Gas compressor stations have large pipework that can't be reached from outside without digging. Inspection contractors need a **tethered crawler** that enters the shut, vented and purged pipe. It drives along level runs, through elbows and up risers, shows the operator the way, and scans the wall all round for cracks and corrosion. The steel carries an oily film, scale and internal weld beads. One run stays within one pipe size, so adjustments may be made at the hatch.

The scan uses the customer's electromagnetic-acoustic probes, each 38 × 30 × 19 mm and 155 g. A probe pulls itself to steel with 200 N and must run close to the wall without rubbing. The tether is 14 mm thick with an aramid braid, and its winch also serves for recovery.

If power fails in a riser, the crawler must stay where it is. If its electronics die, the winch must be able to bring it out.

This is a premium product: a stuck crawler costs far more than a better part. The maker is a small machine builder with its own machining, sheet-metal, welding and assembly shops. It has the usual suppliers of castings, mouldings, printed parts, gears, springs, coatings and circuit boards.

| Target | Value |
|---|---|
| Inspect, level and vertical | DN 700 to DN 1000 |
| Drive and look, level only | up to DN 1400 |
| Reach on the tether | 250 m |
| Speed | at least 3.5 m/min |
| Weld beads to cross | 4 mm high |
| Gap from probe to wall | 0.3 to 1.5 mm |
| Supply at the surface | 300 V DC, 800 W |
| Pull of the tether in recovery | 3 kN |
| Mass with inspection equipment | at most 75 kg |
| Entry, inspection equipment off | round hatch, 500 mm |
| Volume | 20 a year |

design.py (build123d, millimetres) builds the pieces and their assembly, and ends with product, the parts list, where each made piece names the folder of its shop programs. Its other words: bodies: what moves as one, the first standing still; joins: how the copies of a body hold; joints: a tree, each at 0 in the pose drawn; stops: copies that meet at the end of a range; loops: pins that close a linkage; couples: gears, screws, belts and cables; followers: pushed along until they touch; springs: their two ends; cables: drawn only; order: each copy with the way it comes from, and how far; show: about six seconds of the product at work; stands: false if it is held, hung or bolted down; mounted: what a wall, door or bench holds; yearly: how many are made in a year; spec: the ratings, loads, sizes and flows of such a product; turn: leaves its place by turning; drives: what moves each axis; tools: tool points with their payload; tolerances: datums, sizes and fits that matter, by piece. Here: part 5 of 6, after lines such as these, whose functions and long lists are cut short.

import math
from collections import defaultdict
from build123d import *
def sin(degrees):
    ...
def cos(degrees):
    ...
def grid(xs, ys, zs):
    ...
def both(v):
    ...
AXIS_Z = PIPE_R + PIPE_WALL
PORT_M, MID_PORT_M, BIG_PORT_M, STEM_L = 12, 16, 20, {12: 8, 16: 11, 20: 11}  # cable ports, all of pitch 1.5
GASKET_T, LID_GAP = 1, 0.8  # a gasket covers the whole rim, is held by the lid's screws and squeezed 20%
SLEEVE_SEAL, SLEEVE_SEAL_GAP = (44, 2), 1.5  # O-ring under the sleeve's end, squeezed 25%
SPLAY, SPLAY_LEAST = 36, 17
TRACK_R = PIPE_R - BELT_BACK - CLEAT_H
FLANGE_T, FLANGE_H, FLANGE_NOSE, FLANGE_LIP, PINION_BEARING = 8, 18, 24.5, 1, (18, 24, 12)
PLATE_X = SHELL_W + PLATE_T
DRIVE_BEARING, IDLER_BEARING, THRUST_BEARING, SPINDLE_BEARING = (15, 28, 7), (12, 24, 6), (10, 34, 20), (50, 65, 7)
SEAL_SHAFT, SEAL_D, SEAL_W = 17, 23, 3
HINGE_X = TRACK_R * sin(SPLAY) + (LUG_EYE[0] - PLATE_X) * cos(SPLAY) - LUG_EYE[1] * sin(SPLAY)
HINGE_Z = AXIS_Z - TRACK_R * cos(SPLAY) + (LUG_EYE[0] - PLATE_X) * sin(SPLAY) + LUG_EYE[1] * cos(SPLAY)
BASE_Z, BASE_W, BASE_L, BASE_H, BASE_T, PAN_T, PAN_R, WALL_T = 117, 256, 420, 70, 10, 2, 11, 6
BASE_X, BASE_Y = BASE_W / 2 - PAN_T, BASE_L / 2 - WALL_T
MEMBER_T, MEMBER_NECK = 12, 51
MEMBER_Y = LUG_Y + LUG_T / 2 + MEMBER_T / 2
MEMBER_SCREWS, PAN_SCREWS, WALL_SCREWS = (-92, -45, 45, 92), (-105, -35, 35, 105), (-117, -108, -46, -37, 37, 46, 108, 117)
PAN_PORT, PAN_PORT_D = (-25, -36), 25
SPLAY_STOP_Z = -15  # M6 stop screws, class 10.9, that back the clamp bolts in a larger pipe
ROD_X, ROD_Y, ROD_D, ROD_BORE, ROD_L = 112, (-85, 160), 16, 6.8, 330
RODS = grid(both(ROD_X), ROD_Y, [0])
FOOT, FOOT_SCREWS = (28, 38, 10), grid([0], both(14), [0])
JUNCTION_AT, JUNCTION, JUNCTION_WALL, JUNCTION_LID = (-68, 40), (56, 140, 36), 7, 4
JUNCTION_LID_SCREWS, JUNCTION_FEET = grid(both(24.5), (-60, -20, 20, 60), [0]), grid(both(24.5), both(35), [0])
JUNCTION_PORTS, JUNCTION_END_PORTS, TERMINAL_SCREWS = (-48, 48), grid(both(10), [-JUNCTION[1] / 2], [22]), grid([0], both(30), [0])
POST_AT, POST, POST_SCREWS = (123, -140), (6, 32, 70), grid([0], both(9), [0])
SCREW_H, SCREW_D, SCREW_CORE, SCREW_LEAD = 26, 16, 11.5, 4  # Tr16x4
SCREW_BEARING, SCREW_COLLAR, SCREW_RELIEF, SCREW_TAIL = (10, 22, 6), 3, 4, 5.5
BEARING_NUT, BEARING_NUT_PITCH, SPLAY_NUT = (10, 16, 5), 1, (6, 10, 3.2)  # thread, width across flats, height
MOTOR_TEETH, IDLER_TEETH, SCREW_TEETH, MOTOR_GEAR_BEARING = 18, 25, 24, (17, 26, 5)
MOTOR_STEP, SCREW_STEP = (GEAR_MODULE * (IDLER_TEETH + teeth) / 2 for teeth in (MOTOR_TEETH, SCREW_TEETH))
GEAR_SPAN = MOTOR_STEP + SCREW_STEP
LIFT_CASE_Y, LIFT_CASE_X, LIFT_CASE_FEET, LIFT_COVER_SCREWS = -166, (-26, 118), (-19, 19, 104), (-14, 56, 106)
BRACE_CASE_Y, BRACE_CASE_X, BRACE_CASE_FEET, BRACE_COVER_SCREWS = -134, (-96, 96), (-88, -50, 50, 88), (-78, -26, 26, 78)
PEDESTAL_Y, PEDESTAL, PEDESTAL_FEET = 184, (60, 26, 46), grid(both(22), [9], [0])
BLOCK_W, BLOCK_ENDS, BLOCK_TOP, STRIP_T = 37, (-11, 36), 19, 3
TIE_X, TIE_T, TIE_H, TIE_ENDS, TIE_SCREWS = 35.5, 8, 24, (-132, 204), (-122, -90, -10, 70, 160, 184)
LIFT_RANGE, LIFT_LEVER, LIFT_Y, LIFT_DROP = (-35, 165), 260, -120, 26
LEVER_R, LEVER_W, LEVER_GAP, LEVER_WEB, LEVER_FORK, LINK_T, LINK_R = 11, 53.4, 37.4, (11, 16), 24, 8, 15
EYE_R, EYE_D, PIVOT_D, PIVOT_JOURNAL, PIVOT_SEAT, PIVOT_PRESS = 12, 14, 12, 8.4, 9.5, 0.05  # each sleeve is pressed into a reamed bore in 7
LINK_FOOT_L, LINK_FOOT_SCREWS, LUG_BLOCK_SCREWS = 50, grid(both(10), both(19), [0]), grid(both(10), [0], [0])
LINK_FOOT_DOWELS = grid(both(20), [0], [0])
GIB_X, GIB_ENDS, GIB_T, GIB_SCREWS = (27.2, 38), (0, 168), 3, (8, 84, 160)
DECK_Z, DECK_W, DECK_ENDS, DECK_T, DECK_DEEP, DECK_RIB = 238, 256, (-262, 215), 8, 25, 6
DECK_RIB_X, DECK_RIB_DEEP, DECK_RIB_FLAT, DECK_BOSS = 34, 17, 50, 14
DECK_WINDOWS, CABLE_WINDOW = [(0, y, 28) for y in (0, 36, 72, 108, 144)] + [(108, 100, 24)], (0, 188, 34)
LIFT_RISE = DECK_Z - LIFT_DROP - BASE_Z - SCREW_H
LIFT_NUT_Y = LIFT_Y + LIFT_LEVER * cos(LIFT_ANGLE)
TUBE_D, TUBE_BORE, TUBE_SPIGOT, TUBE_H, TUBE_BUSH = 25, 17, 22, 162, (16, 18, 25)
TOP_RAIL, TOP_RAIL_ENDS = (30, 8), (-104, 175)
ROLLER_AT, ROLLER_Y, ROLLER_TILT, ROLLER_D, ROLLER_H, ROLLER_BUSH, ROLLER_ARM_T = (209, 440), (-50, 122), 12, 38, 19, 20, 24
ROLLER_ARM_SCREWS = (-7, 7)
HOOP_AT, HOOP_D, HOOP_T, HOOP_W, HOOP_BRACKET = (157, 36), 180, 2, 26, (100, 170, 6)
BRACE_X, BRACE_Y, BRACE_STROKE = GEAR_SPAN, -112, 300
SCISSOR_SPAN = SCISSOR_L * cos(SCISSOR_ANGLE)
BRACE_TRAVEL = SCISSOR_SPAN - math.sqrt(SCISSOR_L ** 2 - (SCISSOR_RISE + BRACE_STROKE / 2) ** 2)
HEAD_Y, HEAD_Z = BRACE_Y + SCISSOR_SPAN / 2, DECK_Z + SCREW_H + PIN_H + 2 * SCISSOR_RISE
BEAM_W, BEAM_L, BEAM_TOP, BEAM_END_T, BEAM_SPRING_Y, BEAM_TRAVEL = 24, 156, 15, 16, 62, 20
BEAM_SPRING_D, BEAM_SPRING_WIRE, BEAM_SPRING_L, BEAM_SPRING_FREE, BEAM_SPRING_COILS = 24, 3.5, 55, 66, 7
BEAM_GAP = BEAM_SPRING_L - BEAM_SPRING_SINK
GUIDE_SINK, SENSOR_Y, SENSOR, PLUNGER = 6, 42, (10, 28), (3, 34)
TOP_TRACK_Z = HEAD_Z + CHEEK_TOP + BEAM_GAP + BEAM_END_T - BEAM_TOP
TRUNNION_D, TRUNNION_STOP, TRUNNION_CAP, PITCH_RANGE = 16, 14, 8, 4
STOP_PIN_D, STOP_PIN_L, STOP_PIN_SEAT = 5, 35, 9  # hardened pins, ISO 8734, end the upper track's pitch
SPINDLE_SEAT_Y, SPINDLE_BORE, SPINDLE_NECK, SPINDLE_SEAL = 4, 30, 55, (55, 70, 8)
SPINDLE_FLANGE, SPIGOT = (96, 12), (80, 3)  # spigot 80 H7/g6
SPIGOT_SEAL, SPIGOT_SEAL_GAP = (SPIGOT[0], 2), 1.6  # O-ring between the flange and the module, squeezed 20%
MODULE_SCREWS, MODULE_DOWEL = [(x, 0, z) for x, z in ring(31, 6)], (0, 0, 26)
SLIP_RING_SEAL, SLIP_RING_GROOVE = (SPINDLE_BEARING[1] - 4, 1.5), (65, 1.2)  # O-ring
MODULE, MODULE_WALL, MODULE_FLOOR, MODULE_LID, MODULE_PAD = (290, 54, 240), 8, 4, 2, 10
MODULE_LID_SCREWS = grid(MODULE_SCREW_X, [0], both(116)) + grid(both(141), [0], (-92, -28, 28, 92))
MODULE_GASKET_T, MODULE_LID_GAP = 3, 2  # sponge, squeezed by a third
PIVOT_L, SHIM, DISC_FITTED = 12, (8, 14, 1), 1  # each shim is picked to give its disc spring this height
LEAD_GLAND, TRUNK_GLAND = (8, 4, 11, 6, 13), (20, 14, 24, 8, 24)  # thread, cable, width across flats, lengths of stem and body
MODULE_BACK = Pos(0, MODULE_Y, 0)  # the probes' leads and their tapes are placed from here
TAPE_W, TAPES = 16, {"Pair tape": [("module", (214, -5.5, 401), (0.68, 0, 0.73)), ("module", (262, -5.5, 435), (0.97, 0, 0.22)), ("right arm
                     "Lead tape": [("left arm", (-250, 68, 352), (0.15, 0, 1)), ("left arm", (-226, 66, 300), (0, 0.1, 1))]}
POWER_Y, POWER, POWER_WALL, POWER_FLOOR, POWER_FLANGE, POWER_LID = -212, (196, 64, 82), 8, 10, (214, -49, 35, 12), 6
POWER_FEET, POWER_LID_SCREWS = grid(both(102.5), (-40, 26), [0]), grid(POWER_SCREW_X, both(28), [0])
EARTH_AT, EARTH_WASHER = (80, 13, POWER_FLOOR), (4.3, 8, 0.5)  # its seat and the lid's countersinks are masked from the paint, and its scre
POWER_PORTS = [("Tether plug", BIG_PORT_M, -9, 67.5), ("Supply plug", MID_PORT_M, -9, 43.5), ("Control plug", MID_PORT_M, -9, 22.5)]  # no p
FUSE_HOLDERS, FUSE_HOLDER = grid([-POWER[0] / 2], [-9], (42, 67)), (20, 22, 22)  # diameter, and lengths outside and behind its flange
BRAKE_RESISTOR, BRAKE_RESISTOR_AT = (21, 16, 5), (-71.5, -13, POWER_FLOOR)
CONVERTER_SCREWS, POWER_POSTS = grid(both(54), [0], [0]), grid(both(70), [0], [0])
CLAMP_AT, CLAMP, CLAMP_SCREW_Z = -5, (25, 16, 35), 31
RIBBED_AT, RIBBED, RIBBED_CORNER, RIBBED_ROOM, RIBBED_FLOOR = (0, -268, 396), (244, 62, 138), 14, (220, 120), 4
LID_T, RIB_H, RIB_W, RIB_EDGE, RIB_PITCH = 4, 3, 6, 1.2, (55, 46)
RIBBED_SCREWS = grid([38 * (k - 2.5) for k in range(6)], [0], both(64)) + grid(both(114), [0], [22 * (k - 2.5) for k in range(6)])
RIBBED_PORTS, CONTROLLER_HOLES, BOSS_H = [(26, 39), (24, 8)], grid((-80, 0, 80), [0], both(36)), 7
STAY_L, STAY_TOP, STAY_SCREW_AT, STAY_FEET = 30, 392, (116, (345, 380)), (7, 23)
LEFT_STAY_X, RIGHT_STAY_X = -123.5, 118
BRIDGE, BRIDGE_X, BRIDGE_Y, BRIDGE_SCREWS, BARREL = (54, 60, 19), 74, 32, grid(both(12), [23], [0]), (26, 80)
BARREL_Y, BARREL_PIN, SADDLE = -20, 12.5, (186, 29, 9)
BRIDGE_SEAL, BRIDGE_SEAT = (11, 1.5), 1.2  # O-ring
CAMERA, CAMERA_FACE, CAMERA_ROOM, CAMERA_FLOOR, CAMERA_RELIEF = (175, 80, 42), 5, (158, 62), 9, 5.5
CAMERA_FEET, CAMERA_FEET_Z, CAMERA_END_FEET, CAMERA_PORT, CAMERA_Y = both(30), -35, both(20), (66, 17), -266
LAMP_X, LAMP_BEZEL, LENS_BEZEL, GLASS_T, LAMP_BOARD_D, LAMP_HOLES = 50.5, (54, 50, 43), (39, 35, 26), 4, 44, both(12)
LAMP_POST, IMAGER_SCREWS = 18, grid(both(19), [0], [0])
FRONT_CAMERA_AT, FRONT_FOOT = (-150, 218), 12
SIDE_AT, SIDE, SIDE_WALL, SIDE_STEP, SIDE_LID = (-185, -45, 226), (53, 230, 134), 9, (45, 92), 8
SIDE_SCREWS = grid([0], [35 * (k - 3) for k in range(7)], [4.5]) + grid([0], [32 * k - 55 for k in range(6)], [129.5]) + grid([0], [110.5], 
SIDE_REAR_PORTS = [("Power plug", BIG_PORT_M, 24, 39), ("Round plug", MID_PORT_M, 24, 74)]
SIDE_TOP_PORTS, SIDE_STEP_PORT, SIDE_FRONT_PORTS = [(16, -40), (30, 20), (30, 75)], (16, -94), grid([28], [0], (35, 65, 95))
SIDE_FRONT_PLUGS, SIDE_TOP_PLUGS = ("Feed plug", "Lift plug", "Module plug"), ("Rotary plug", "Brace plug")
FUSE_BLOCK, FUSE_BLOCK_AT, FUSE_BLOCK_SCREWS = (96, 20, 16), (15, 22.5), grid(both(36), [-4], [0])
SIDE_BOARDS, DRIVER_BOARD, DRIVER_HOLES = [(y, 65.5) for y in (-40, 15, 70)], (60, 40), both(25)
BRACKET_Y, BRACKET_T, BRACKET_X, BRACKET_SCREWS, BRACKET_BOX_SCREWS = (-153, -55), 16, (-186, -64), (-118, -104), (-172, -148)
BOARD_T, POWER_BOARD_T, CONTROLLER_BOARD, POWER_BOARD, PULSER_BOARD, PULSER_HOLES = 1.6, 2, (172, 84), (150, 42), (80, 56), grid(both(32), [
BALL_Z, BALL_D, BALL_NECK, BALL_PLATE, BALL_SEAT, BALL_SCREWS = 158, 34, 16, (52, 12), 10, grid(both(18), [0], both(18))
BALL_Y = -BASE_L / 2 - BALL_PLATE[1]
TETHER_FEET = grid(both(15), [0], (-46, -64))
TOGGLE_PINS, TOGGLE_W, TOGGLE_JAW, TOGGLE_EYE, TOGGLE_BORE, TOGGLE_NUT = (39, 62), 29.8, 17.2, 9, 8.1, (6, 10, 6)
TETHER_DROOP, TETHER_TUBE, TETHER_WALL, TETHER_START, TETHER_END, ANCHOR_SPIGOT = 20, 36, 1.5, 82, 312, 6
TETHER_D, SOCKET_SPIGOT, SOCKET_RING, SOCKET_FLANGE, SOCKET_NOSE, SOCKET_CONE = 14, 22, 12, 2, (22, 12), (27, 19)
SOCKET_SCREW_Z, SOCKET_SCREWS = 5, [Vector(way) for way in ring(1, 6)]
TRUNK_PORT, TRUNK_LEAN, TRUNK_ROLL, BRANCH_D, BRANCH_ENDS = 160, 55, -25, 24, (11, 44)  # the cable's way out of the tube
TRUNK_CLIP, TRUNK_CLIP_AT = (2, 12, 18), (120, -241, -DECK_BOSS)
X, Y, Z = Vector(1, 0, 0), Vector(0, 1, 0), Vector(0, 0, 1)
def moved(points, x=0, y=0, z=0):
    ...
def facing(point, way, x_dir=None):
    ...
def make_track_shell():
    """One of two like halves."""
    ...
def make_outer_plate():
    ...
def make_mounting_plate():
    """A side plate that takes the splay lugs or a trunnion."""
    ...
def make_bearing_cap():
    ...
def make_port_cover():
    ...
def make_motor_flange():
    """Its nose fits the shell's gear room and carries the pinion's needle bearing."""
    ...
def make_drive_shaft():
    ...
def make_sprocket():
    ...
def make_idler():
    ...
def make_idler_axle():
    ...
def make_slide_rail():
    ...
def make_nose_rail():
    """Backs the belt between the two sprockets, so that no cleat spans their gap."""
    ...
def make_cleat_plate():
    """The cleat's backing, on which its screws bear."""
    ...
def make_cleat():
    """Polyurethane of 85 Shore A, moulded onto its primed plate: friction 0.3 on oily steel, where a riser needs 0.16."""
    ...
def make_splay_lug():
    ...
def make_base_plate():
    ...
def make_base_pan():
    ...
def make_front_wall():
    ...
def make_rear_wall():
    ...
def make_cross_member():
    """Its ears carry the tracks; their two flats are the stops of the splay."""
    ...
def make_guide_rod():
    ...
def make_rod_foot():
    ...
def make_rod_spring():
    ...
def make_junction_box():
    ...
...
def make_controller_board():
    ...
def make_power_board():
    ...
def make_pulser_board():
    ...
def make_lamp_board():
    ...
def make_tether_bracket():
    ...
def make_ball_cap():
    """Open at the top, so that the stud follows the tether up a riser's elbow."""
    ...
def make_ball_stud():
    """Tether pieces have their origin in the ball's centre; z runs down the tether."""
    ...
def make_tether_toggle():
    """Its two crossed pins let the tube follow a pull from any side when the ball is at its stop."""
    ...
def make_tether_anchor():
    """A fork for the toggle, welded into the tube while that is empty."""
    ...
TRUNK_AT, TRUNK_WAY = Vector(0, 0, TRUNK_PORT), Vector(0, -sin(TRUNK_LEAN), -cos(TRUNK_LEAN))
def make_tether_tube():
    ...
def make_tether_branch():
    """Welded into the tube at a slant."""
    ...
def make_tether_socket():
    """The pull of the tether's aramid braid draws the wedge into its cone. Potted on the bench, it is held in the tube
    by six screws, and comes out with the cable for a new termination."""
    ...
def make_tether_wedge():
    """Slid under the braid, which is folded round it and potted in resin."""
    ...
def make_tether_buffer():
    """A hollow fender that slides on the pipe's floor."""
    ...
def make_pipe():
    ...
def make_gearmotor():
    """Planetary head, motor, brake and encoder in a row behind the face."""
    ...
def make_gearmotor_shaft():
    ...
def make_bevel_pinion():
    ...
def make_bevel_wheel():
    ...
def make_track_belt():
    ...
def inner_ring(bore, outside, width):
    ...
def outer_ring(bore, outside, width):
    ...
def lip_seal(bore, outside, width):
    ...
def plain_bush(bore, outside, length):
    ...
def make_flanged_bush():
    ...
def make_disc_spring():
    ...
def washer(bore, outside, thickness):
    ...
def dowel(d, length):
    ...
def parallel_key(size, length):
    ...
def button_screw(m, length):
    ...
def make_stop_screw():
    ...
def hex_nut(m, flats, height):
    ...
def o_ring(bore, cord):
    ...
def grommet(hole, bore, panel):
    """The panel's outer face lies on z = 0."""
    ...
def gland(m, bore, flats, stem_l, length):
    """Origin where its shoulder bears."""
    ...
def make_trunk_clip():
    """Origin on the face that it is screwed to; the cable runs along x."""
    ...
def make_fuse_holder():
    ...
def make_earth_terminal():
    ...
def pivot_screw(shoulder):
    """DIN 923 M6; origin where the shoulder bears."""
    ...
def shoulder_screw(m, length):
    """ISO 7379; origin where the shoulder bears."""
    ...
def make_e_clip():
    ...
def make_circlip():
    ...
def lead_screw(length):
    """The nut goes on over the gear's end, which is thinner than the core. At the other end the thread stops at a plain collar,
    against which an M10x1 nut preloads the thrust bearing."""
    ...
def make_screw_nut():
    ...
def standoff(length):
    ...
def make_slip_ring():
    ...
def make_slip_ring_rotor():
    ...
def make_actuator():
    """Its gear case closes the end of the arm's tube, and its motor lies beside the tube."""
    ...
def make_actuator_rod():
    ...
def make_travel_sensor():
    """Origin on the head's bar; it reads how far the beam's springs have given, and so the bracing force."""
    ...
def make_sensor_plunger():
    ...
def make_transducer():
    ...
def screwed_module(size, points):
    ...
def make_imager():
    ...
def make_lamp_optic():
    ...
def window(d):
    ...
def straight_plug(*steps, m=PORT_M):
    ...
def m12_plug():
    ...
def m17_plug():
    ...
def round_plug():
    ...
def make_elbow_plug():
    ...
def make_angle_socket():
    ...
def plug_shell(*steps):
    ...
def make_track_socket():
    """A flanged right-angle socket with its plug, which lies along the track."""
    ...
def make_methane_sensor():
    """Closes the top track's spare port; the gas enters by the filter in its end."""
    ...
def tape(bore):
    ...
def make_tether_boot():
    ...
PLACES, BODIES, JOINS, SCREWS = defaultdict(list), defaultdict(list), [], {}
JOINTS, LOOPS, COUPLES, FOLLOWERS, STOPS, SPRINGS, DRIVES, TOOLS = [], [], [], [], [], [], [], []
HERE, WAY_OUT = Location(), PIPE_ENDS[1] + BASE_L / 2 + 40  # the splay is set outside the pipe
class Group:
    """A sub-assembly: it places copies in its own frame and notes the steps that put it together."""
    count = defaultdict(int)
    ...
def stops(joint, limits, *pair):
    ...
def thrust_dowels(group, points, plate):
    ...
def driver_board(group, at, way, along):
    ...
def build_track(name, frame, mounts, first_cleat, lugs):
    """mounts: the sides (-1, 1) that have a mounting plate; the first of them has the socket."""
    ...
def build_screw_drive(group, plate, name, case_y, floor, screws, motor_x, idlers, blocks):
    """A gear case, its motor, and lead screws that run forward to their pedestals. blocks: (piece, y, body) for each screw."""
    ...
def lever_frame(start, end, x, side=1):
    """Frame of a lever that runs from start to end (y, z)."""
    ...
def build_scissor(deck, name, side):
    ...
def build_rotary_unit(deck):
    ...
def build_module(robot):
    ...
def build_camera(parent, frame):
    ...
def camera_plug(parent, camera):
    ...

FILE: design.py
def build_boxes(deck):
    w, d, h = POWER
    power = deck.inner("power box", Pos(0, POWER_Y, DECK_Z))
    power.put("Power box")
    power.put("Serrated washer", Pos(EARTH_AT), Z, 90)
    power.put("Earth terminal", facing(Vector(EARTH_AT) + Z * EARTH_WASHER[2], Z, -Y), Z, 90)
    power.screws("Cap", 4, moved([EARTH_AT], z=EARTH_WASHER[2] + 0.8), Z, EARTH_WASHER[2] + 0.8, 5.2)
    power.put("Brake resistor", Pos(BRAKE_RESISTOR_AT), Z, 90)
    power.screws("Cap", 3, moved([BRAKE_RESISTOR_AT], z=BRAKE_RESISTOR[2]), Z, BRAKE_RESISTOR[2])
    power.put("Converter", Pos(0, 0, POWER_FLOOR), Z, 90)
    power.screws("Cap", 3, moved(CONVERTER_SCREWS, z=POWER_FLOOR + 30), Z, 30)
    power.each("Long standoff", [Pos(p) for p in moved(POWER_POSTS, z=POWER_FLOOR)], Z, 90)
    power.put("Power board", Pos(0, 0, POWER_FLOOR + 40), Z, 50)
    power.screws("Cap", 3, moved(POWER_POSTS, z=POWER_FLOOR + 40 + POWER_BOARD_T), Z, POWER_BOARD_T)
    for piece, _, y, z in POWER_PORTS:
        power.put(piece, facing((w / 2, y, z), X), X, 15)
    for piece, port in zip(("Tether fuse", "Rail fuse"), FUSE_HOLDERS):
        power.put(piece, facing(port, -X, Y), -X, FUSE_HOLDER[2] + 3)
    power.put("Cable clamp", Pos(CLAMP_AT, -d / 2, POWER_FLANGE[3]), -Y, 20)
    power.screws("Cap", 3, [(CLAMP_AT, -d / 2 - 5, POWER_FLANGE[3] + CLAMP_SCREW_Z)], -Y, 5, 4)
    deck.fit(power, Z, 120)
    power.steps = deck.steps
    power.screws("Cap", 4, moved(POWER_FEET, z=POWER_FLANGE[3]), Z, POWER_FLANGE[3], 8)
    power.put("Power gasket", Pos(0, 0, h), Z, 10)
    power.put("Power lid", Pos(0, 0, h + LID_GAP), Z, 20)
    power.screws("Flat", 4, moved(POWER_LID_SCREWS, z=h + LID_GAP + POWER_LID), Z, LID_GAP + POWER_LID, 7.2)

    w, depth, h = RIBBED
    floor = depth - RIBBED_FLOOR - BOSS_H
    box = deck.inner("ribbed box", Pos(RIBBED_AT))
    box.put("Ribbed box")
    box.put("Controller board", facing((0, floor, 0), -Y, X), -Y, 70)
    box.screws("Cap", 3, moved(CONTROLLER_HOLES, y=floor - BOARD_T), -Y, BOARD_T)
    box.put("Ribbed gasket", facing((0, 0, 0), -Y, X), -Y, 10)
    box.put("Ribbed lid", Pos(0, -LID_GAP, 0), -Y, 15)
    box.screws("Button", 4, moved(RIBBED_SCREWS, y=-LID_GAP - LID_T), -Y, LID_GAP + LID_T, 7.2)
    for piece, x in (("Left stay", LEFT_STAY_X), ("Right stay", RIGHT_STAY_X)):
        box.put(piece, Pos(x, depth, DECK_Z - RIBBED_AT[2]), Y, 20)
    box.screws("Cap", 4, grid(both(STAY_SCREW_AT[0]), [depth + STAY_L], [z - RIBBED_AT[2] for z in STAY_SCREW_AT[1]]), Y, STAY_L)
    top = Vector(0, BRIDGE_Y, h / 2)
    box.put("Camera barrel", facing(top + (0, BARREL_Y, BRIDGE[2] / 2), X, -Z), Z, 30)
    for side in both(1):
        out = X * side
        mount = box.inner("camera block", Pos(top + (side * BRIDGE_X, 0, BRIDGE[2] / 2)) * Rot(0, 90 - 90 * side, 0))
        mount.put("Camera block", Pos(0, 0, -BRIDGE[2] / 2))
        for end in both(1):
            mount.put("O ring", Pos(0, BARREL_Y, end * (BRIDGE[2] - BRIDGE_SEAT) / 2), Z * end, 10)
        box.fit(mount, out, 70)
        box.put("Elbow plug", facing(top + (side * (BRIDGE_X + BRIDGE[0] / 2), BARREL_Y, BRIDGE[2] / 2), out, Y), out, 15)
        box.put("Side elbow plug", facing((side * w / 2, *RIBBED_PORTS[0]), out, Y), out, 15)
        port = facing((side * w / 2, *RIBBED_PORTS[1]), out, -Z)
        box.step([box.copy("Angle socket", port), box.copy("Angle plug", port * facing((15, 0, 18), X))], out, 15)
    seat_z = h / 2 + BRIDGE[2]
    camera = build_camera(box, facing((0, CAMERA_Y - RIBBED_AT[1], seat_z + SADDLE[2] + CAMERA[1] / 2), -Y, X))
    under = box.inner("saddle")
    under.steps = camera.steps
    under.put("Camera saddle", Pos(0, BRIDGE_Y, seat_z), -Z, 15)
    under.screws("Flat", 4, grid(CAMERA_FEET, [CAMERA_Y - CAMERA_FEET_Z - RIBBED_AT[1]], [seat_z]), -Z, SADDLE[2], 5)
    box.fit(camera, Z, 30)
    box.screws("Cap", 4, [p for x in both(BRIDGE_X) for p in moved(BRIDGE_SCREWS, x, BRIDGE_Y, seat_z + SADDLE[2] - 4.2)], Z, BRIDGE[2] + SADDLE[2] - 4.2, 6.2)
    camera_plug(box, camera)
    deck.fit(box, Z, 260)
    deck.screws("Cap", 4, moved(STAY_DECK_SCREWS, z=DECK_Z - DECK_T), -Z, DECK_T, 8)

    x, y = FRONT_CAMERA_AT  # it sees past the module when the arms stand upright
    camera = build_camera(deck, facing((x, y, DECK_Z + FRONT_FOOT + CAMERA[0] / 2), Y, -Z))
    under = deck.inner("foot", Pos(x, y, DECK_Z))
    under.steps = camera.steps
    under.put("Front camera foot", HERE, -Z, 15)
    under.screws("Cap", 4, grid(CAMERA_END_FEET, [CAMERA_FLOOR / 2 - CAMERA[2]], [4.2]), -Z, FRONT_FOOT - 4.2)
    camera_plug(camera, camera)
    deck.fit(camera, Y, 80)
    deck.screws("Cap", 4, moved(FRONT_FOOT_SCREWS, z=DECK_Z - DECK_T), -Z, DECK_T, 8)

    depth, l, h = SIDE
    side = deck.inner("side box", Pos(SIDE_AT))
    side.put("Side box")
    for y, z in SIDE_BOARDS:
        driver_board(side, (depth - 4 - BOSS_H, y, z), -X, Z)
    fuses = side.inner("fuse block", facing((depth - 4 - BOSS_H, *FUSE_BLOCK_AT), -X, Y))
    fuses.steps = side.steps
    fuses.put("Fuse block", HERE, Z, 60)
    fuses.screws("Cap", 3, moved(FUSE_BLOCK_SCREWS, z=FUSE_BLOCK[2]), Z, FUSE_BLOCK[2])
    side.put("Socket plate", Pos(0, -l / 2, 0), -Y, 10)
    for piece, _, x, z in SIDE_REAR_PORTS:
        side.put(piece, facing((x, -l / 2 - 1.5, z), -Y), -Y, 15)
    for piece, port in zip(SIDE_FRONT_PLUGS, moved(SIDE_FRONT_PORTS, y=l / 2)):
        side.put(piece, facing(port, Y), Y, 15)
    for piece, (x, y) in zip(SIDE_TOP_PLUGS, SIDE_TOP_PORTS[1:]):
        side.put(piece, Pos(x, y, h), Z, 15)
    port = Pos(*SIDE_STEP_PORT, SIDE_STEP[1])
    side.step([side.copy("Bus socket", port), side.copy("Bus plug", port * Pos(0, 0, 38))], Z, 15)
    port = Pos(*SIDE_TOP_PORTS[0], h)
    side.step([side.copy("Riser socket", port), side.copy("Riser coupling", port * Pos(0, 0, 33)), side.copy("Riser plug", port * Pos(0, 0, 76))], Z, 15)
    side.put("Side gasket", facing((-GASKET_T, 0, 0), X, Y), -X, 10)
    side.put("Side lid", Pos(-LID_GAP, 0, 0), -X, 15)
    side.screws("Button", 4, moved(SIDE_SCREWS, -LID_GAP - SIDE_LID), -X, LID_GAP + SIDE_LID, 7.2)
    for y in BRACKET_Y:
        deck.put("Box bracket", Pos(0, y, DECK_Z - DECK_T), -Z, 30)
    deck.screws("Cap", 5, grid(BRACKET_SCREWS, BRACKET_Y, [DECK_Z - DECK_T - 13.8]), -Z, 13.8, 8)
    deck.fit(side, -X, 90)
    deck.screws("Cap", 5, grid(BRACKET_BOX_SCREWS, BRACKET_Y, [SIDE_AT[2] - 7]), -Z, 7, 5)


def build_deck(robot):
    deck = robot.inner("deck", body="deck")
    plate, under = deck.put("Deck", Pos(0, 0, DECK_Z)), DECK_Z - DECK_T
    deck.put("Deck grommet", Pos(*CABLE_WINDOW[:2], DECK_Z), Z, 20, snap=plate)
    deck.put("Trunk clip", Pos(0, 0, DECK_Z) * Pos(TRUNK_CLIP_AT), -Z, 30)
    deck.screws("Cap", 5, moved([TRUNK_CLIP_AT], z=DECK_Z - TRUNK_CLIP[0]), -Z, TRUNK_CLIP[0], 10)
    deck.put("Deck lug", Pos(0, LIFT_Y, DECK_Z - LIFT_DROP), -Z, 30)
    deck.screws("Flat", 5, moved(LUG_BLOCK_SCREWS, 0, LIFT_Y, DECK_Z), Z, DECK_T)
    deck.each("Pivot foot", [Pos(x, BRACE_Y, DECK_Z + SCREW_H) for x in both(BRACE_X)], Z, 20)
    deck.screws("Cap", 5, moved(DECK_SCREWS[1], z=under), -Z, DECK_T)
    nut_y, names = BRACE_Y + SCISSOR_SPAN, ("left", "right")
    motor = build_screw_drive(deck, plate, "brace", BRACE_CASE_Y, DECK_Z, both(BRACE_X), 0, both(MOTOR_STEP), [("Brace nut block", nut_y, f"{n} brace nut") for n in names])
    spindle, bars = build_rotary_unit(deck), {}
    for name, side in zip(names, both(1)):
        deck.joint(f"{name} brace nut", "slide", "deck", (side * BRACE_X, nut_y, DECK_Z + SCREW_H), -Y, **({"range": [0, round(BRACE_TRAVEL, 1)]} if side < 0 else {}))
        bars[side] = build_scissor(deck, name, side)
    DRIVES.append({"joint": "left brace nut", "by": list(motor), "rated": 8000, "peak": 11300, "speed": 2, "brake": True})  # both nuts together; their screws lock themselves
    hoop = deck.inner("hoop")
    hoop.put("Hoop bracket", Pos(HOOP_BRACKET[0], HOOP_AT[1], DECK_Z))
    hoop.put("Cable hoop", facing((*HOOP_AT, DECK_Z + HOOP_BRACKET[2] + HOOP_D / 2), X, -Z), Z, 20)
    hoop.screws("Button", 4, moved(HOOP_SCREWS, z=DECK_Z + HOOP_BRACKET[2] + HOOP_T + 0.08), Z, HOOP_T, 6)
    deck.fit(hoop, X, 130)
    deck.screws("Cap", 4, moved(HOOP_BRACKET_SCREWS, z=DECK_Z + HOOP_BRACKET[2]), Z, HOOP_BRACKET[2])
    for side in both(1):
        tubes = []
        for y in ROD_Y:
            guide = deck.inner("guide", Pos(side * ROD_X, y, DECK_Z))
            tubes.append(guide.put("Guide tube"))
            for k in (1, 0):
                guide.put("Bush 16x25", Pos(0, 0, k * TUBE_BUSH[2] - DECK_BOSS), -Z, 60, press=tubes[-1])
            deck.fit(guide, Z, 280)
            JOINS.append([tubes[-1], plate, "press"])
        top = deck.inner("top rail")
        rail = top.put("Top rail", Pos(side * ROD_X, 0, DECK_Z + TUBE_H))
        for k, y in enumerate(ROLLER_Y):
            arm = top.inner("roller arm", Pos(side * ROLLER_AT[0], y, ROLLER_AT[1]) * Rot(0, 0, 90 - 90 * side) * Rot(0, -ROLLER_TILT, 0))
            fork = arm.put("Roller arm")
            roller = arm.inner("roller", body=f"{names[side > 0]} roller {k + 1}")
            barrel = roller.put("Guide roller")
            roller.put("Bush 8x20", Pos(0, 0, -ROLLER_BUSH / 2), Z, 25, press=barrel)
            arm.fit(roller, X, 40)
            arm.put("Dowel 8x36", Pos(0, 0, -18), Z, 40, press=fork)
            arm.joint(roller.body, "hinge", "deck", (0, 0, 0), Z)
            top.fit(arm, Z, 30)
            top.screws("Cap", 5, [(side * ROD_X + x, y, DECK_Z + TUBE_H) for x in ROLLER_ARM_SCREWS], -Z, TOP_RAIL[1])
        deck.fit(top, Z, 120)
        JOINS.extend([rail, tube, "press"] for tube in tubes)
    build_boxes(deck)
    return deck, spindle, bars


def build_top_track(robot, bars):
    track, plates = build_track("top", Pos(0, HEAD_Y, TOP_TRACK_Z), both(1), 0, False)
    bar_z, seat_z = (BEAM_TOP - BEAM_END_T - drop for drop in (BEAM_GAP, BEAM_SPRING_L))
    for name, side in zip(("left", "right"), both(1)):
        out, body, head = X * side, f"{name} beam", f"{name} head"
        pin = track.put("Stop pin", facing((side * (PLATE_X - STOP_PIN_SEAT), TRUNNION_STOP, 0), out), out, 20, press=plates[side])
        track.put("Trunnion", facing((side * PLATE_X, 0, 0), out, Y), out, 50)
        carrier = track.inner("beam", Pos(side * BRACE_X, 0, 0), body)
        beam = carrier.put("Track beam")
        carrier.put("Bush 16x20", facing((-10, 0, 0), X), X, 30, press=beam)
        carrier.each("Bush 10x10", [Pos(0, y, BEAM_TOP - BEAM_END_T) for y in both(BEAM_SPRING_Y)], Z, 25, press=beam)
        track.fit(carrier, out, 40)
        track.put("Trunnion cap", facing((side * (PLATE_X + TRUNNION_L), 0, 0), out), out, 10)
        track.screws("Flat", 8, [(side * (PLATE_X + TRUNNION_L + TRUNNION_CAP), 0, 0)], out, TRUNNION_L + TRUNNION_CAP, 9)
        carrier.steps = robot.steps
        if side < 0:
            at = Pos(0, SENSOR_Y, bar_z)
            plunger = carrier.copy("Sensor plunger", at, "sensor plunger")
            carrier.step([carrier.copy("Travel sensor", at, head), plunger], Z, 30)
            carrier.joint("sensor plunger", "slide", head, (0, SENSOR_Y, bar_z), Z, range=[-BEAM_TRAVEL - 0.5, 0.5])
            FOLLOWERS.append({"joint": "sensor plunger", "between": [plunger, beam], "toward": 1})
        for y in both(BEAM_SPRING_Y):
            spring = carrier.put("Beam spring", Pos(0, y, seat_z), Z, 100, head)
            SPRINGS.append({"copy": spring, "from": [head, carrier.point((0, y, seat_z))], "to": [body, carrier.point((0, y, seat_z + BEAM_SPRING_L))]})
        carrier.joint(body, "slide", head, (0, 0, 0), -Z, **({"range": [0, BEAM_TRAVEL]} if side < 0 else {}))
        if side < 0:
            stops(body, [BEAM_TRAVEL], beam, bars[side])
            stops(body, [0], beam, "Guide screw-1")
            carrier.joint("top pitch", "hinge", body, (0, 0, 0), X, track.body, range=list(both(PITCH_RANGE)), holds_by="load")
            stops("top pitch", both(PITCH_RANGE), pin, beam)
        else:
            carrier.loop(body, track.body, (0, 0, 0), X)
    robot.fit(track, Z, 140)
    for name, side in zip(("left", "right"), both(1)):
        robot.each("Guide screw", [Pos(side * BRACE_X, HEAD_Y + y, TOP_TRACK_Z + seat_z) for y in both(BEAM_SPRING_Y)], Z, 70, f"{name} head")

def build_tether(robot):
    bracket = robot.inner("tether bracket", Pos(0, BALL_Y, BALL_Z))
    bracket.steps = robot.steps
    bracket.put("Tether bracket", HERE, -Y, 20)
    for grip, z in ((WALL_T, TETHER_FEET[0][2]), (0, TETHER_FEET[1][2])):
        bracket.screws("Cap", 6, [(x, 6.2, v) for x, _, v in TETHER_FEET if v == z], -Y, BALL_PLATE[1] - 6.2 + grip, 8.2 if grip else 6.2)
    down = Vector(0, -cos(TETHER_DROOP), -sin(TETHER_DROOP))
    end = bracket.inner("tether end", facing((0, 0, 0), down, X), "tether")
    bracket.step([end.copy("Ball stud", body="tether ball")], -Y, 30)
    bracket.step([bracket.copy("Ball cap")], down, 70)
    bracket.screws("Cap", 5, moved(BALL_SCREWS, y=3 - BALL_SEAT), -Y, BALL_SEAT - 3, 10)
    link = end.inner("toggle", body="tether toggle")
    link.steps = robot.steps

    def toggle_pin(z, way, body):
        at = Z * z - way * TOGGLE_W / 2
        link.put("Toggle screw", facing(at, way), way, 45, body)
        link.put("Toggle nut", facing(at, -way), -way, 15, body)

    link.put("Tether toggle", HERE, Z, 30)
    toggle_pin(TOGGLE_PINS[0], X, link.body)
    anchor, rolled = end.put("Tether anchor"), Rot(0, 0, TRUNK_ROLL)
    tube = end.put("Tether tube", rolled, Z, 25, weld=anchor)
    port = end.inner("trunk port", rolled * facing(TRUNK_AT, TRUNK_WAY, X))
    port.steps = end.steps
    port.put("Tether branch", HERE, Z, 40, weld=tube)
    port.put("Trunk gland", Pos(0, 0, BRANCH_ENDS[1]), Z, 15)
    end.put("Tether buffer", HERE, Z, 160, glue=tube)
    grip = end.inner("tether grip", rolled * Pos(0, 0, TETHER_END))
    cup = grip.put("Tether socket")
    grip.put("Tether wedge", HERE, -Z, 30, glue=cup)
    grip.put("Tether boot", Pos(0, 0, SOCKET_RING + SOCKET_FLANGE), Z, 20, glue=cup)
    end.fit(grip, Z, 45)
    grip.steps = end.steps
    for way in SOCKET_SCREWS:
        grip.screws("Button", 4, [way * TETHER_TUBE / 2 + Z * SOCKET_SCREW_Z], way, TETHER_WALL)
    bracket.fit(end, down, 30)
    toggle_pin(TOGGLE_PINS[1], Y, end.body)
    end.joint("tether", "ball", "base", (0, 0, 0), Z, "tether ball", slack=True)
    end.joint("tether pitch", "hinge", "tether ball", (0, 0, TOGGLE_PINS[0]), X, link.body, slack=True)
    end.joint("tether yaw", "hinge", link.body, (0, 0, TOGGLE_PINS[1]), Y, end.body, slack=True, after={"tether pitch": -TETHER_DROOP})  # the buffer lies on the floor until a pull lifts it
    return end


def build_robot():
    site = Group("site", HERE, "pipe")
    site.put("Pipe", Pos(0, 0, AXIS_Z))
    robot = site.inner("robot", body="base")
    top, under = Pos(0, 0, BASE_Z), BASE_Z - BASE_T
    plate = robot.put("Base plate", top)
    members = robot.each("Cross member", [Pos(0, y, BASE_Z) for y in both(MEMBER_Y)], -Z, 20)
    robot.screws("Flat", 5, grid(MEMBER_SCREWS, both(MEMBER_Y), [BASE_Z]), Z, BASE_T, 10)
    robot.put("Link foot", Pos(0, LIFT_Y, BASE_Z), Z, 20)
    thrust_dowels(robot, moved(LINK_FOOT_DOWELS, 0, LIFT_Y, BASE_Z), plate)
    robot.screws("Cap", 5, moved(LINK_FOOT_SCREWS, 0, LIFT_Y, BASE_Z + 6.8), Z, 6.8, 9.2)
    z = BASE_Z + SCREW_H
    foot, nut, crown, toe = (LIFT_Y, z), (LIFT_NUT_Y, z), (LIFT_Y, z + LIFT_RISE), (LIFT_NUT_Y, z + LIFT_RISE)
    middle = ((LIFT_Y + LIFT_NUT_Y) / 2, z + LIFT_RISE / 2)

    def pivots(group, at, body, holder):
        for side in both(1):
            group.put("Pivot sleeve", facing((side * BLOCK_W / 2, *at), X * side), X * side, 20, body, press=holder)
            group.screws("Button", 8, [(side * (BLOCK_W / 2 + PIVOT_JOURNAL), *at)], X * side, 0, PIVOT_SEAT + PIVOT_JOURNAL, body)

    scissor = robot.inner("lift scissor")
    lever = scissor.inner("lift lever", lever_frame(nut, crown, 0, -1), "lift lever")
    channel = lever.put("Lift lever")
    for side in both(1):
        lever.each("Bush 12x8", [facing((side * LEVER_GAP / 2, y, 0), X * side) for y in (0, LIFT_LEVER)], X * side, 15, press=channel)
    scissor.fit(lever)
    for name, side in (("left link", -1), ("right link", 1)):
        link = scissor.inner("lift link", lever_frame(foot, toe, side * (LEVER_GAP + LINK_T) / 2), name)
        bar = link.put("Lift link")
        link.each("Bush 12x8", [facing((-LINK_T / 2, y, 0), X) for y in (0, LIFT_LEVER / 2)], X, 15, press=bar)
        link.put("Bush 10x8", facing((-LINK_T / 2, LIFT_LEVER, 0), X), X, 15, press=bar)
        scissor.fit(link, X * side, 20)
        robot.joint(name, "hinge", "base", (side * BLOCK_W / 2, *foot), X)
        robot.loop("lift lever", name, (side * BLOCK_W / 2, *middle), X)
        robot.loop("lift shoe", name, (side * BLOCK_W / 2, *toe), X)
    pivots(scissor, middle, "lift lever", channel)
    robot.fit(scissor, Z, 100)
    pivots(robot, foot, "base", "Link foot-1")
    motor = build_screw_drive(robot, plate, "lift", LIFT_CASE_Y, BASE_Z, [0], GEAR_SPAN, [SCREW_STEP], [("Lift nut block", LIFT_NUT_Y, "lift nut")])
    pivots(robot, nut, "lift nut", "Lift nut block-1")
    shoe = robot.put("Lift shoe", Pos(0, *toe), Z, 40, "lift shoe")
    robot.put("Dowel 10x50", facing((-25, *toe), X), X, 55, "lift shoe", press=shoe)
    robot.joint("lift nut", "slide", "base", (0, *nut), -Y)
    robot.joint("lift lever", "hinge", "lift nut", (0, *nut), X)
    robot.joint("lift shoe", "slide", "deck", (0, *toe), -Y)
    robot.loop("deck", "lift lever", (0, *crown), X)
    for side in both(1):
        robot.put("Tie rail", Pos(side * TIE_X, 0, BASE_Z), Z, 60)
    robot.screws("Cap", 4, grid(both(TIE_X), TIE_SCREWS, [under]), -Z, BASE_T)

    junction = robot.inner("junction box", Pos(*JUNCTION_AT, BASE_Z))
    junction.put("Junction box")
    junction.put("Terminal strip", Pos(0, 0, 5), Z, 40)
    junction.screws("Cap", 3, moved(TERMINAL_SCREWS, z=21), Z, 16, 4)
    for piece, port in zip(("Feed plug", "Data plug"), JUNCTION_END_PORTS):
        junction.put(piece, facing(port, -Y), -Y, 15)
    junction.each("Junction plug", [facing((0, y, 0), -Z) for y in JUNCTION_PORTS], -Z, 15)
    junction.put("Junction gasket", Pos(0, 0, JUNCTION[2]), Z, 10)
    junction.put("Junction lid", Pos(0, 0, JUNCTION[2] + LID_GAP), Z, 10)
    junction.screws("Flat", 3, moved(JUNCTION_LID_SCREWS, z=JUNCTION[2] + LID_GAP + JUNCTION_LID), Z, LID_GAP + JUNCTION_LID, 5.2)
    robot.fit(junction, Z, 120)
    robot.screws("Cap", 3, moved(JUNCTION_FEET, *JUNCTION_AT, under), -Z, BASE_T)
    robot.put("Cable post", Pos(*POST_AT, BASE_Z), Z, 80)
    robot.screws("Cap", 4, moved(POST_SCREWS, POST_AT[0] - 10, POST_AT[1], BASE_Z + 5), Z, 5, 7)
    rods = [Pos(x, y, BASE_Z) for x, y, _ in RODS]
    robot.each("Rod foot", rods, Z, 20)
    robot.screws("Cap", 3, [p for x, y, _ in RODS for p in moved(FOOT_SCREWS, x, y, BASE_Z + FOOT[2] - 3.2)], Z, FOOT[2] - 3.2, 7.2)
    robot.each("Guide rod", rods, Z, 130)
    robot.screws("Cap", 8, moved(RODS, z=under), -Z, BASE_T, 15)
    pan = robot.put("Base pan", top, -Z, 80)
    for side, piece in zip(both(1), ("Rear wall", "Front wall")):
        robot.screws("Button", 4, grid([side * BASE_W / 2], PAN_SCREWS, [BASE_Z - BASE_T / 2]), X * side, PAN_T)
        robot.put("Pan grommet", facing((side * BASE_W / 2, PAN_PORT[0], BASE_Z + PAN_PORT[1]), X * side), X * side, 12, snap=pan)
        for y in both(MEMBER_Y):
            stop = robot.inner("splay stop", facing((side * BASE_W / 2, y, BASE_Z + SPLAY_STOP_Z), X * side, Y))
            stop.put("Stop screw", Pos(0, 0, 4.6))
            stop.put("Lock nut", HERE, -Z, 25)
            robot.fit(stop, X * side, 30)
        robot.put(piece, Pos(0, BASE_Y if side > 0 else -BASE_L / 2, BASE_Z), Y * side, 20)
        robot.screws("Button", 4, grid(WALL_SCREWS, [side * BASE_L / 2], [BASE_Z - BASE_T / 2]), Y * side, WALL_T)

    tracks = {}
    for name, side, first_cleat in (("left", -1, 0), ("right", 1, 2)):
        tracks[name], plates = build_track(name, Pos(0, 0, AXIS_Z) * Rot(0, -side * SPLAY, 0) * Pos(0, 0, -TRACK_R), [-side], first_cleat, True)
        robot.fit(tracks[name], Vector(side * cos(SPLAY), 0, sin(SPLAY)), 100)
        bolts = [robot.screws("Cap", 10, [(side * HINGE_X, end * (MEMBER_Y + MEMBER_T / 2), HINGE_Z)], Y * end, MEMBER_T, 14, tracks[name].body)[0] for end in both(1)]
        # Set with the stop screws, then clamped by both bolts
        robot.joint(f"{name} splay", "hinge", "base", (side * HINGE_X, 0, HINGE_Z), Y * side, tracks[name].body, range=[0, SPLAY - SPLAY_LEAST], holds_by=[bolts[0], members[0]], after={"travel": WAY_OUT})
        stops(f"{name} splay", (0, SPLAY - SPLAY_LEAST), plates[-side], members[0])
    tether = build_tether(robot)

    for spring, (x, y, _) in zip(robot.each("Rod spring", [at * Pos(0, 0, FOOT[2]) for at in rods], Z, ROD_L), RODS):
        SPRINGS.append({"copy": spring, "from": ["base", [x, y, BASE_Z + FOOT[2]]], "to": ["deck", [x, y, DECK_Z - DECK_BOSS]]})
    deck, spindle, bars = build_deck(robot)
    robot.fit(deck, Z, 280)
    pivots(robot, crown, "deck", "Deck lug-1")
    for side in both(1):
        robot.put("Shoe gib", Pos(0, (side < 0) * sum(GIB_ENDS), DECK_Z - DECK_DEEP) * Rot(0, 0, 90 - 90 * side), X * side, 15, "deck")
    robot.screws("Button", 3, grid(both(DECK_RIB_X), GIB_SCREWS, [DECK_Z - DECK_DEEP - GIB_T]), -Z, GIB_T, body="deck")
    # The encoder ends the stroke; 10 mm lower the lever's eyes land on those of the links, short of dead centre
    robot.joint("lift", "slide", "base", (ROD_X, ROD_Y[0], DECK_Z), Z, "deck", range=list(LIFT_RANGE))
    DRIVES.append({"joint": "lift", "by": list(motor), "rated": 2400, "peak": 3000, "speed": 7, "brake": True})  # at this height: half the force when folded, seven and a half times at the top; its screw locks itself
    build_top_track(robot, bars)

    module = build_module(robot)
    pin = robot.inner("dowel", module.frame, "module")
    pin.steps = robot.steps
    pin.put("Dowel 5x14", facing(Vector(MODULE_DOWEL) + Y * (SPIGOT[1] - 7.5), Y), Y, 20, press=spindle)
    pin.put("Spigot seal", facing((0, -SPIGOT_SEAL_GAP / 2, 0), Y), Y, 15)
    robot.fit(module, Y, 90)
    pin.screws("Cap", 6, moved(MODULE_SCREWS, y=MODULE_PAD), Y, MODULE_PAD - SPIGOT[1], 9)
    pin.put("Module gasket", facing((0, MODULE[1], 0), Y, X), Y, 15)
    pin.put("Module lid", Pos(0, MODULE[1] + MODULE_LID_GAP, 0), Y, 15)
    pin.screws("Button", 3, moved(MODULE_LID_SCREWS, y=MODULE[1] + MODULE_LID_GAP + MODULE_LID), Y, MODULE_LID_GAP + MODULE_LID, 5.2)
    for piece, wraps in TAPES.items():
        robot.step([robot.copy(piece, MODULE_BACK * facing(at, way), body) for body, at, way in wraps], in_place="wound")
    site.fit(robot, Z, 300)
    # The robot only stands in the pipe, and its tracks' grip moves it along
    site.joint("travel", "slide", "pipe", (0, 0, AXIS_Z), Y, "base", range=[0, WAY_OUT], lifts_off=True, comes_out=True)
    return site.steps, tether


ORDER, TETHER = build_robot()


def copies(piece, shape):
    return [place * shape for place in PLACES[piece]]


if __name__ == "__main__":
    assembly = Compound(children=[
        *copies("Track shell", make_track_shell()),  # Track shell
        *copies("Outer plate", make_outer_plate()),  # Outer plate
        *copies("Mounting plate", make_mounting_plate()),  # Mounting plate
        *copies("Bearing cap", make_bearing_cap()),  # Bearing cap
        *copies("Port cover", make_port_cover()),  # Port cover
        *copies("Motor flange", make_motor_flange()),  # Motor flange
        *copies("Drive shaft", make_drive_shaft()),  # Drive shaft
        *copies("Sprocket", make_sprocket()),  # Sprocket
        *copies("Idler", make_idler()),  # Idler
        *copies("Idler axle", make_idler_axle()),  # Idler axle
        *copies("Slide rail", make_slide_rail()),  # Slide rail
        *copies("Nose rail", make_nose_rail()),  # Nose rail
        *copies("Cleat plate", make_cleat_plate()),  # Cleat plate
        *copies("Cleat", make_cleat()),  # Cleat
        *copies("Splay lug", make_splay_lug()),  # Splay lug
        *copies("Base plate", make_base_plate()),  # Base plate
        *copies("Base pan", make_base_pan()),  # Base pan
        *copies("Front wall", make_front_wall()),  # Front wall
        *copies("Rear wall", make_rear_wall()),  # Rear wall
        *copies("Cross member", make_cross_member()),  # Cross member
        *copies("Guide rod", make_guide_rod()),  # Guide rod
        *copies("Rod foot", make_rod_foot()),  # Rod foot
        *copies("Rod spring", make_rod_spring()),  # Rod spring
        *copies("Junction box", make_junction_box()),  # Junction box
        *copies("Junction lid", make_junction_lid()),  # Junction lid
        *copies("Cable post", make_cable_post()),  # Cable post
        *copies("Lift gear case", make_lift_gear_case()),  # Lift gear case
        *copies("Brace gear case", make_brace_gear_case()),  # Brace gear case
        *copies("Lift gear cover", make_lift_gear_cover()),  # Lift gear cover
        *copies("Brace gear cover", make_brace_gear_cover()),  # Brace gear cover
        *copies("Drive gear", make_drive_gear()),  # Drive gear
        *copies("Motor gear", make_motor_gear()),  # Motor gear
        *copies("Idler gear", make_idler_gear()),  # Idler gear
        *copies("Motor sleeve", make_motor_sleeve()),  # Motor sleeve
        *copies("Sleeve flange", make_sleeve_flange()),  # Sleeve flange
        *copies("Keeper", make_keeper()),  # Keeper
        *copies("Pivot sleeve", make_pivot_sleeve()),  # Pivot sleeve
        *copies("Sleeve cap", make_sleeve_cap()),  # Sleeve cap
        *copies("Pedestal", make_pedestal()),  # Pedestal
        *copies("Pedestal cap", make_pedestal_cap()),  # Pedestal cap
        *copies("Open pedestal cap", make_open_pedestal_cap()),  # Open pedestal cap
        *copies("Lift nut block", make_lift_nut_block()),  # Lift nut block
        *copies("Brace nut block", make_brace_nut_block()),  # Brace nut block
        *copies("Pivot foot", make_pivot_foot()),  # Pivot foot
        *copies("Slide strip", make_slide_strip()),  # Slide strip
        *copies("Tie rail", make_tie_rail()),  # Tie rail
        *copies("Lift lever", make_lift_lever()),  # Lift lever
        *copies("Lift link", make_lift_link()),  # Lift link
        *copies("Lift shoe", make_lift_shoe()),  # Lift shoe
        *copies("Shoe gib", make_shoe_gib()),  # Shoe gib
        *copies("Link foot", make_link_foot()),  # Link foot
        *copies("Deck lug", make_deck_lug()),  # Deck lug
        *copies("Deck", make_deck()),  # Deck
        *copies("Guide tube", make_guide_tube()),  # Guide tube
        *copies("Top rail", make_top_rail()),  # Top rail
        *copies("Roller arm", make_roller_arm()),  # Roller arm
        *copies("Guide roller", make_guide_roller()),  # Guide roller
        *copies("Cable hoop", make_cable_hoop()),  # Cable hoop
        *copies("Hoop bracket", make_hoop_bracket()),  # Hoop bracket
        *copies("Scissor lever", make_scissor_lever()),  # Scissor lever
        *copies("Scissor pin", make_scissor_pin()),  # Scissor pin
        *copies("Head pin", make_head_pin()),  # Head pin
        *copies("Roller pin", make_roller_pin()),  # Roller pin
        *copies("Long spacer", make_long_spacer()),  # Long spacer
        *copies("Short spacer", make_short_spacer()),  # Short spacer
        *copies("Groove roller", make_groove_roller()),  # Groove roller
        *copies("Head cheek", make_head_cheek()),  # Head cheek
        *copies("Head bar", make_head_bar()),  # Head bar
        *copies("Track beam", make_track_beam()),  # Track beam
        *copies("Beam spring", make_beam_spring()),  # Beam spring
        *copies("Trunnion", make_trunnion()),  # Trunnion
        *copies("Trunnion cap", make_trunnion_cap()),  # Trunnion cap
        *copies("Tower cheek", make_tower_cheek()),  # Tower cheek
        *copies("Rotary housing", make_rotary_housing()),  # Rotary housing
        *copies("Rotary cover", make_rotary_cover()),  # Rotary cover
        *copies("Spindle", make_spindle()),  # Spindle
        *copies("Ring gear", make_ring_gear()),  # Ring gear
        *copies("Rotary pinion", make_rotary_pinion()),  # Rotary pinion
        *copies("Module box", make_module_box()),  # Module box
        *copies("Module lid", make_module_lid()),  # Module lid
        *copies("Arm tube", make_arm_tube()),  # Arm tube
        *copies("Arm lug", make_arm_lug()),  # Arm lug
        *copies("Arm ram", make_arm_ram()),  # Arm ram
        *copies("Arm liner", make_arm_liner()),  # Arm liner
        *copies("Ram shoe", make_ram_shoe()),  # Ram shoe
        *copies("Ram head", make_ram_head()),  # Ram head
        *copies("Rocker", make_rocker()),  # Rocker
        *copies("Yoke", make_yoke()),  # Yoke
        *copies("Probe housing", make_probe_housing()),  # Probe housing
        *copies("Carriage end", make_carriage_end()),  # Carriage end
        *copies("Wheel stay", make_wheel_stay()),  # Wheel stay
        *copies("Carriage wheel", make_carriage_wheel()),  # Carriage wheel
        *copies("Wear sheet", make_wear_sheet()),  # Wear sheet
        *copies("Probe ski", make_probe_ski()),  # Probe ski
        *copies("Probe holder", make_probe_holder()),  # Probe holder
        *copies("Holder lid", make_holder_lid()),  # Holder lid
        *copies("Power box", make_power_box()),  # Power box
        *copies("Power lid", make_power_lid()),  # Power lid
        *copies("Cable clamp", make_cable_clamp()),  # Cable clamp
        *copies("Ribbed box", make_ribbed_box()),  # Ribbed box
        *copies("Ribbed lid", make_ribbed_lid()),  # Ribbed lid
        *copies("Left stay", make_left_stay()),  # Left stay
        *copies("Right stay", make_right_stay()),  # Right stay
        *copies("Camera block", make_camera_block()),  # Camera block
        *copies("Camera barrel", make_camera_barrel()),  # Camera barrel
        *copies("Camera saddle", make_camera_saddle()),  # Camera saddle
        *copies("Camera housing", make_camera_housing()),  # Camera housing
        *copies("Camera face", make_camera_face()),  # Camera face
        *copies("Lamp bezel", make_lamp_bezel()),  # Lamp bezel
        *copies("Lens bezel", make_lens_bezel()),  # Lens bezel
        *copies("Front camera foot", make_front_camera_foot()),  # Front camera foot
        *copies("Side box", make_side_box()),  # Side box
        *copies("Side lid", make_side_lid()),  # Side lid
        *copies("Socket plate", make_socket_plate()),  # Socket plate
        *copies("Box bracket", make_box_bracket()),  # Box bracket
        *copies("Power gasket", make_power_gasket()),  # Power gasket
        *copies("Ribbed gasket", make_ribbed_gasket()),  # Ribbed gasket
        *copies("Camera gasket", make_camera_gasket()),  # Camera gasket
        *copies("Side gasket", make_side_gasket()),  # Side gasket
        *copies("Module gasket", make_module_gasket()),  # Module gasket
        *copies("Junction gasket", make_junction_gasket()),  # Junction gasket
        *copies("Lift gear gasket", make_lift_gear_gasket()),  # Lift gear gasket
        *copies("Brace gear gasket", make_brace_gear_gasket()),  # Brace gear gasket
        *copies("Holder gasket", make_holder_gasket()),  # Holder gasket
        *copies("Driver board", make_driver_board()),  # Driver board
        *copies("Controller board", make_controller_board()),  # Controller board
        *copies("Power board", make_power_board()),  # Power board
        *copies("Pulser board", make_pulser_board()),  # Pulser board
        *copies("Lamp board", make_lamp_board()),  # Lamp board
        *copies("Tether bracket", make_tether_bracket()),  # Tether bracket
        *copies("Ball cap", make_ball_cap()),  # Ball cap
        *copies("Ball stud", make_ball_stud()),  # Ball stud
        *copies("Tether toggle", make_tether_toggle()),  # Tether toggle
        *copies("Tether anchor", make_tether_anchor()),  # Tether anchor
        *copies("Tether tube", make_tether_tube()),  # Tether tube
        *copies("Tether branch", make_tether_branch()),  # Tether branch
        *copies("Tether socket", make_tether_socket()),  # Tether socket
        *copies("Tether wedge", make_tether_wedge()),  # Tether wedge
        *copies("Tether buffer", make_tether_buffer()),  # Tether buffer
        *copies("Pipe", make_pipe()),  # Pipe
        *copies("Track motor", make_gearmotor()),  # Track motor
        *copies("Track motor shaft", make_gearmotor_shaft()),  # Track motor shaft
        *copies("Screw motor", make_gearmotor()),  # Screw motor
        *copies("Screw motor shaft", make_gearmotor_shaft()),  # Screw motor shaft
        *copies("Rotary motor", make_gearmotor()),  # Rotary motor
        *copies("Rotary motor shaft", make_gearmotor_shaft()),  # Rotary motor shaft
        *copies("Bevel pinion", make_bevel_pinion()),  # Bevel pinion
        *copies("Bevel wheel", make_bevel_wheel()),  # Bevel wheel
        *copies("Needle bearing", plain_bush(*PINION_BEARING)),  # Needle bearing
        *copies("Track belt", make_track_belt()),  # Track belt
        *copies("Bearing 6902 outer ring", outer_ring(*DRIVE_BEARING)),  # Bearing 6902 outer ring
        *copies("Bearing 6902 inner ring", inner_ring(*DRIVE_BEARING)),  # Bearing 6902 inner ring
        *copies("Bearing 6901 outer ring", outer_ring(*IDLER_BEARING)),  # Bearing 6901 outer ring
        *copies("Bearing 6901 inner ring", inner_ring(*IDLER_BEARING)),  # Bearing 6901 inner ring
        *copies("Bearing 6900 outer ring", outer_ring(*SCREW_BEARING)),  # Bearing 6900 outer ring
        *copies("Bearing 6900 inner ring", inner_ring(*SCREW_BEARING)),  # Bearing 6900 inner ring
        *copies("Bearing 6803 outer ring", outer_ring(*MOTOR_GEAR_BEARING)),  # Bearing 6803 outer ring
        *copies("Bearing 6803 inner ring", inner_ring(*MOTOR_GEAR_BEARING)),  # Bearing 6803 inner ring
        *copies("Bearing ZKLN1034 outer ring", outer_ring(*THRUST_BEARING)),  # Bearing ZKLN1034 outer ring
        *copies("Bearing ZKLN1034 inner ring", inner_ring(*THRUST_BEARING)),  # Bearing ZKLN1034 inner ring
        *copies("Bearing 61810 outer ring", outer_ring(*SPINDLE_BEARING)),  # Bearing 61810 outer ring
        *copies("Bearing 61810 inner ring", inner_ring(*SPINDLE_BEARING)),  # Bearing 61810 inner ring
        *copies("Shaft seal", lip_seal(SEAL_SHAFT, SEAL_D, SEAL_W)),  # Shaft seal
        *copies("Spindle seal", lip_seal(*SPINDLE_SEAL)),  # Spindle seal
        *copies("Key 5x10", parallel_key(5, 10)),  # Key 5x10
        *copies("Key 5x16", parallel_key(5, 16)),  # Key 5x16
        *copies("Key 3x16", parallel_key(3, 16)),  # Key 3x16
        *copies("Bush 5x10", plain_bush(5, 7, 10)),  # Bush 5x10
        *copies("Bush 12x8", plain_bush(12, 14, 8)),  # Bush 12x8
        *copies("Bush 8x20", plain_bush(8, 10, 20)),  # Bush 8x20
        *copies("Bush 10x8", plain_bush(10, 12, 8)),  # Bush 10x8
        *copies("Bush 10x10", plain_bush(10, 12, 10)),  # Bush 10x10
        *copies("Bush 10x20", plain_bush(10, 12, 20)),  # Bush 10x20
        *copies("Bush 16x20", plain_bush(16, 18, 20)),  # Bush 16x20
        *copies("Bush 16x25", plain_bush(16, 18, 25)),  # Bush 16x25
        *copies("Flanged bush", make_flanged_bush()),  # Flanged bush
        *copies("Disc spring", make_disc_spring()),  # Disc spring
        *copies("Shim", washer(*SHIM)),  # Shim
        *copies("Stop pin", dowel(STOP_PIN_D, STOP_PIN_L)),  # Stop pin
        *copies("Stop screw", make_stop_screw()),  # Stop screw
        *copies("Lock nut", hex_nut(*SPLAY_NUT)),  # Lock nut
        *copies("Bearing nut", hex_nut(*BEARING_NUT)),  # Bearing nut
        *copies("Toggle nut", hex_nut(*TOGGLE_NUT)),  # Toggle nut
        *copies("Washer", washer(4.3, 9, 0.8)),  # Washer
        *copies("Serrated washer", washer(*EARTH_WASHER)),  # Serrated washer
        *copies("O ring", o_ring(*BRIDGE_SEAL)),  # O ring
        *copies("Sleeve seal", o_ring(*SLEEVE_SEAL)),  # Sleeve seal
        *copies("Slip ring seal", o_ring(*SLIP_RING_SEAL)),  # Slip ring seal
        *copies("Spigot seal", o_ring(*SPIGOT_SEAL)),  # Spigot seal
        *copies("Pan grommet", grommet(PAN_PORT_D, 19, PAN_T)),  # Pan grommet
        *copies("Deck grommet", grommet(CABLE_WINDOW[2], 30, DECK_T)),  # Deck grommet
        *copies("Earth terminal", make_earth_terminal()),  # Earth terminal
        *copies("Long pivot screw", pivot_screw(PIVOT_L)),  # Long pivot screw
        *copies("Guide screw", shoulder_screw(8, BEAM_SPRING_L + BEAM_END_T - GUIDE_SINK)),  # Guide screw
        *copies("Toggle screw", shoulder_screw(6, TOGGLE_W + 0.2)),  # Toggle screw
        *copies("E clip", make_e_clip()),  # E clip
        *copies("Circlip", make_circlip()),  # Circlip
        *copies("Lift screw", lead_screw(PEDESTAL_Y - LIFT_CASE_Y)),  # Lift screw
        *copies("Lift nut", make_screw_nut()),  # Lift nut
        *copies("Brace screw", lead_screw(PEDESTAL_Y - BRACE_CASE_Y)),  # Brace screw
        *copies("Brace nut", make_screw_nut()),  # Brace nut
        *copies("Short standoff", standoff(LAMP_POST)),  # Short standoff
        *copies("Long standoff", standoff(40)),  # Long standoff
        *copies("Slip ring", make_slip_ring()),  # Slip ring
        *copies("Slip ring rotor", make_slip_ring_rotor()),  # Slip ring rotor
        *copies("Actuator", make_actuator()),  # Actuator
        *copies("Actuator rod", make_actuator_rod()),  # Actuator rod
        *copies("Travel sensor", make_travel_sensor()),  # Travel sensor
        *copies("Sensor plunger", make_sensor_plunger()),  # Sensor plunger
        *copies("Transducer", make_transducer()),  # Transducer
        *copies("Converter", screwed_module((120, 42, 30), CONVERTER_SCREWS)),  # Converter
        *copies("Brake resistor", screwed_module(BRAKE_RESISTOR, [(0, 0, 0)])),  # Brake resistor
        *copies("Tether fuse", make_fuse_holder()),  # Tether fuse
        *copies("Rail fuse", make_fuse_holder()),  # Rail fuse

        *copies("Terminal strip", screwed_module((22, 70, 16), TERMINAL_SCREWS)),  # Terminal strip
        *copies("Fuse block", screwed_module(FUSE_BLOCK, FUSE_BLOCK_SCREWS)),  # Fuse block
        *copies("Imager", make_imager()),  # Imager
        *copies("Lamp optic", make_lamp_optic()),  # Lamp optic
        *copies("Lamp window", window(LAMP_BEZEL[2])),  # Lamp window
        *copies("Lens window", window(LENS_BEZEL[2])),  # Lens window
        *copies("Straight plug", m12_plug()),  # Straight plug
        *copies("Feed plug", m12_plug()),  # Feed plug
        *copies("Data plug", m12_plug()),  # Data plug
        *copies("Junction plug", m12_plug()),  # Junction plug
        *copies("Round plug", round_plug()),  # Round plug
        *copies("Holder plug", round_plug()),  # Holder plug
        *copies("Power plug", straight_plug((37, 8), (30, 8), (20, 10), m=BIG_PORT_M)),  # Power plug
        *copies("Tether plug", straight_plug((26, 5), (23, 4), (26, 18), (20, 11), m=BIG_PORT_M)),  # Tether plug
        *copies("Supply plug", m17_plug()),  # Supply plug
        *copies("Control plug", m17_plug()),  # Control plug
        *copies("Lift plug", m17_plug()),  # Lift plug
        *copies("Brace plug", m17_plug()),  # Brace plug
        *copies("Rotary plug", m17_plug()),  # Rotary plug
        *copies("Module plug", m17_plug()),  # Module plug
        *copies("Probe plug", m17_plug()),  # Probe plug
        *copies("Elbow plug", make_elbow_plug()),  # Elbow plug
        *copies("Side elbow plug", make_elbow_plug()),  # Side elbow plug
        *copies("Angle socket", make_angle_socket()),  # Angle socket
        *copies("Angle plug", plug_shell((20, 22), (18, 32), (14, 16))),  # Angle plug
        *copies("Bus socket", straight_plug((28, 12), (24, 26))),  # Bus socket
        *copies("Bus plug", plug_shell((20, 24), (17, 13))),  # Bus plug
        *copies("Riser socket", straight_plug((20, 33))),  # Riser socket
        *copies("Riser coupling", plug_shell((22, 14), (28, 29))),  # Riser coupling
        *copies("Riser plug", plug_shell((20, 28))),  # Riser plug
        *copies("Track socket", make_track_socket()),  # Track socket
        *copies("Methane sensor", make_methane_sensor()),  # Methane sensor
        *copies("Pair tape", tape(14.5)),  # Pair tape
        *copies("Lead tape", tape(6)),  # Lead tape
        *copies("Tether boot", make_tether_boot()),  # Tether boot
        *copies("Trunk gland", gland(*TRUNK_GLAND)),  # Trunk gland
        *copies("Lead gland", gland(*LEAD_GLAND)),  # Lead gland
        *copies("Trunk clip", make_trunk_clip()),  # Trunk clip
        *copies("Button screw M3x6", button_screw(3, 6)),  # Button screw M3x6
        *copies("Button screw M3x8", button_screw(3, 8)),  # Button screw M3x8
        *copies("Button screw M4x8", button_screw(4, 8)),  # Button screw M4x8
        *copies("Button screw M4x12", button_screw(4, 12)),  # Button screw M4x12
        *copies("Button screw M4x16", button_screw(4, 16)),  # Button screw M4x16
        *copies("Button screw M8x16", button_screw(8, 16)),  # Button screw M8x16
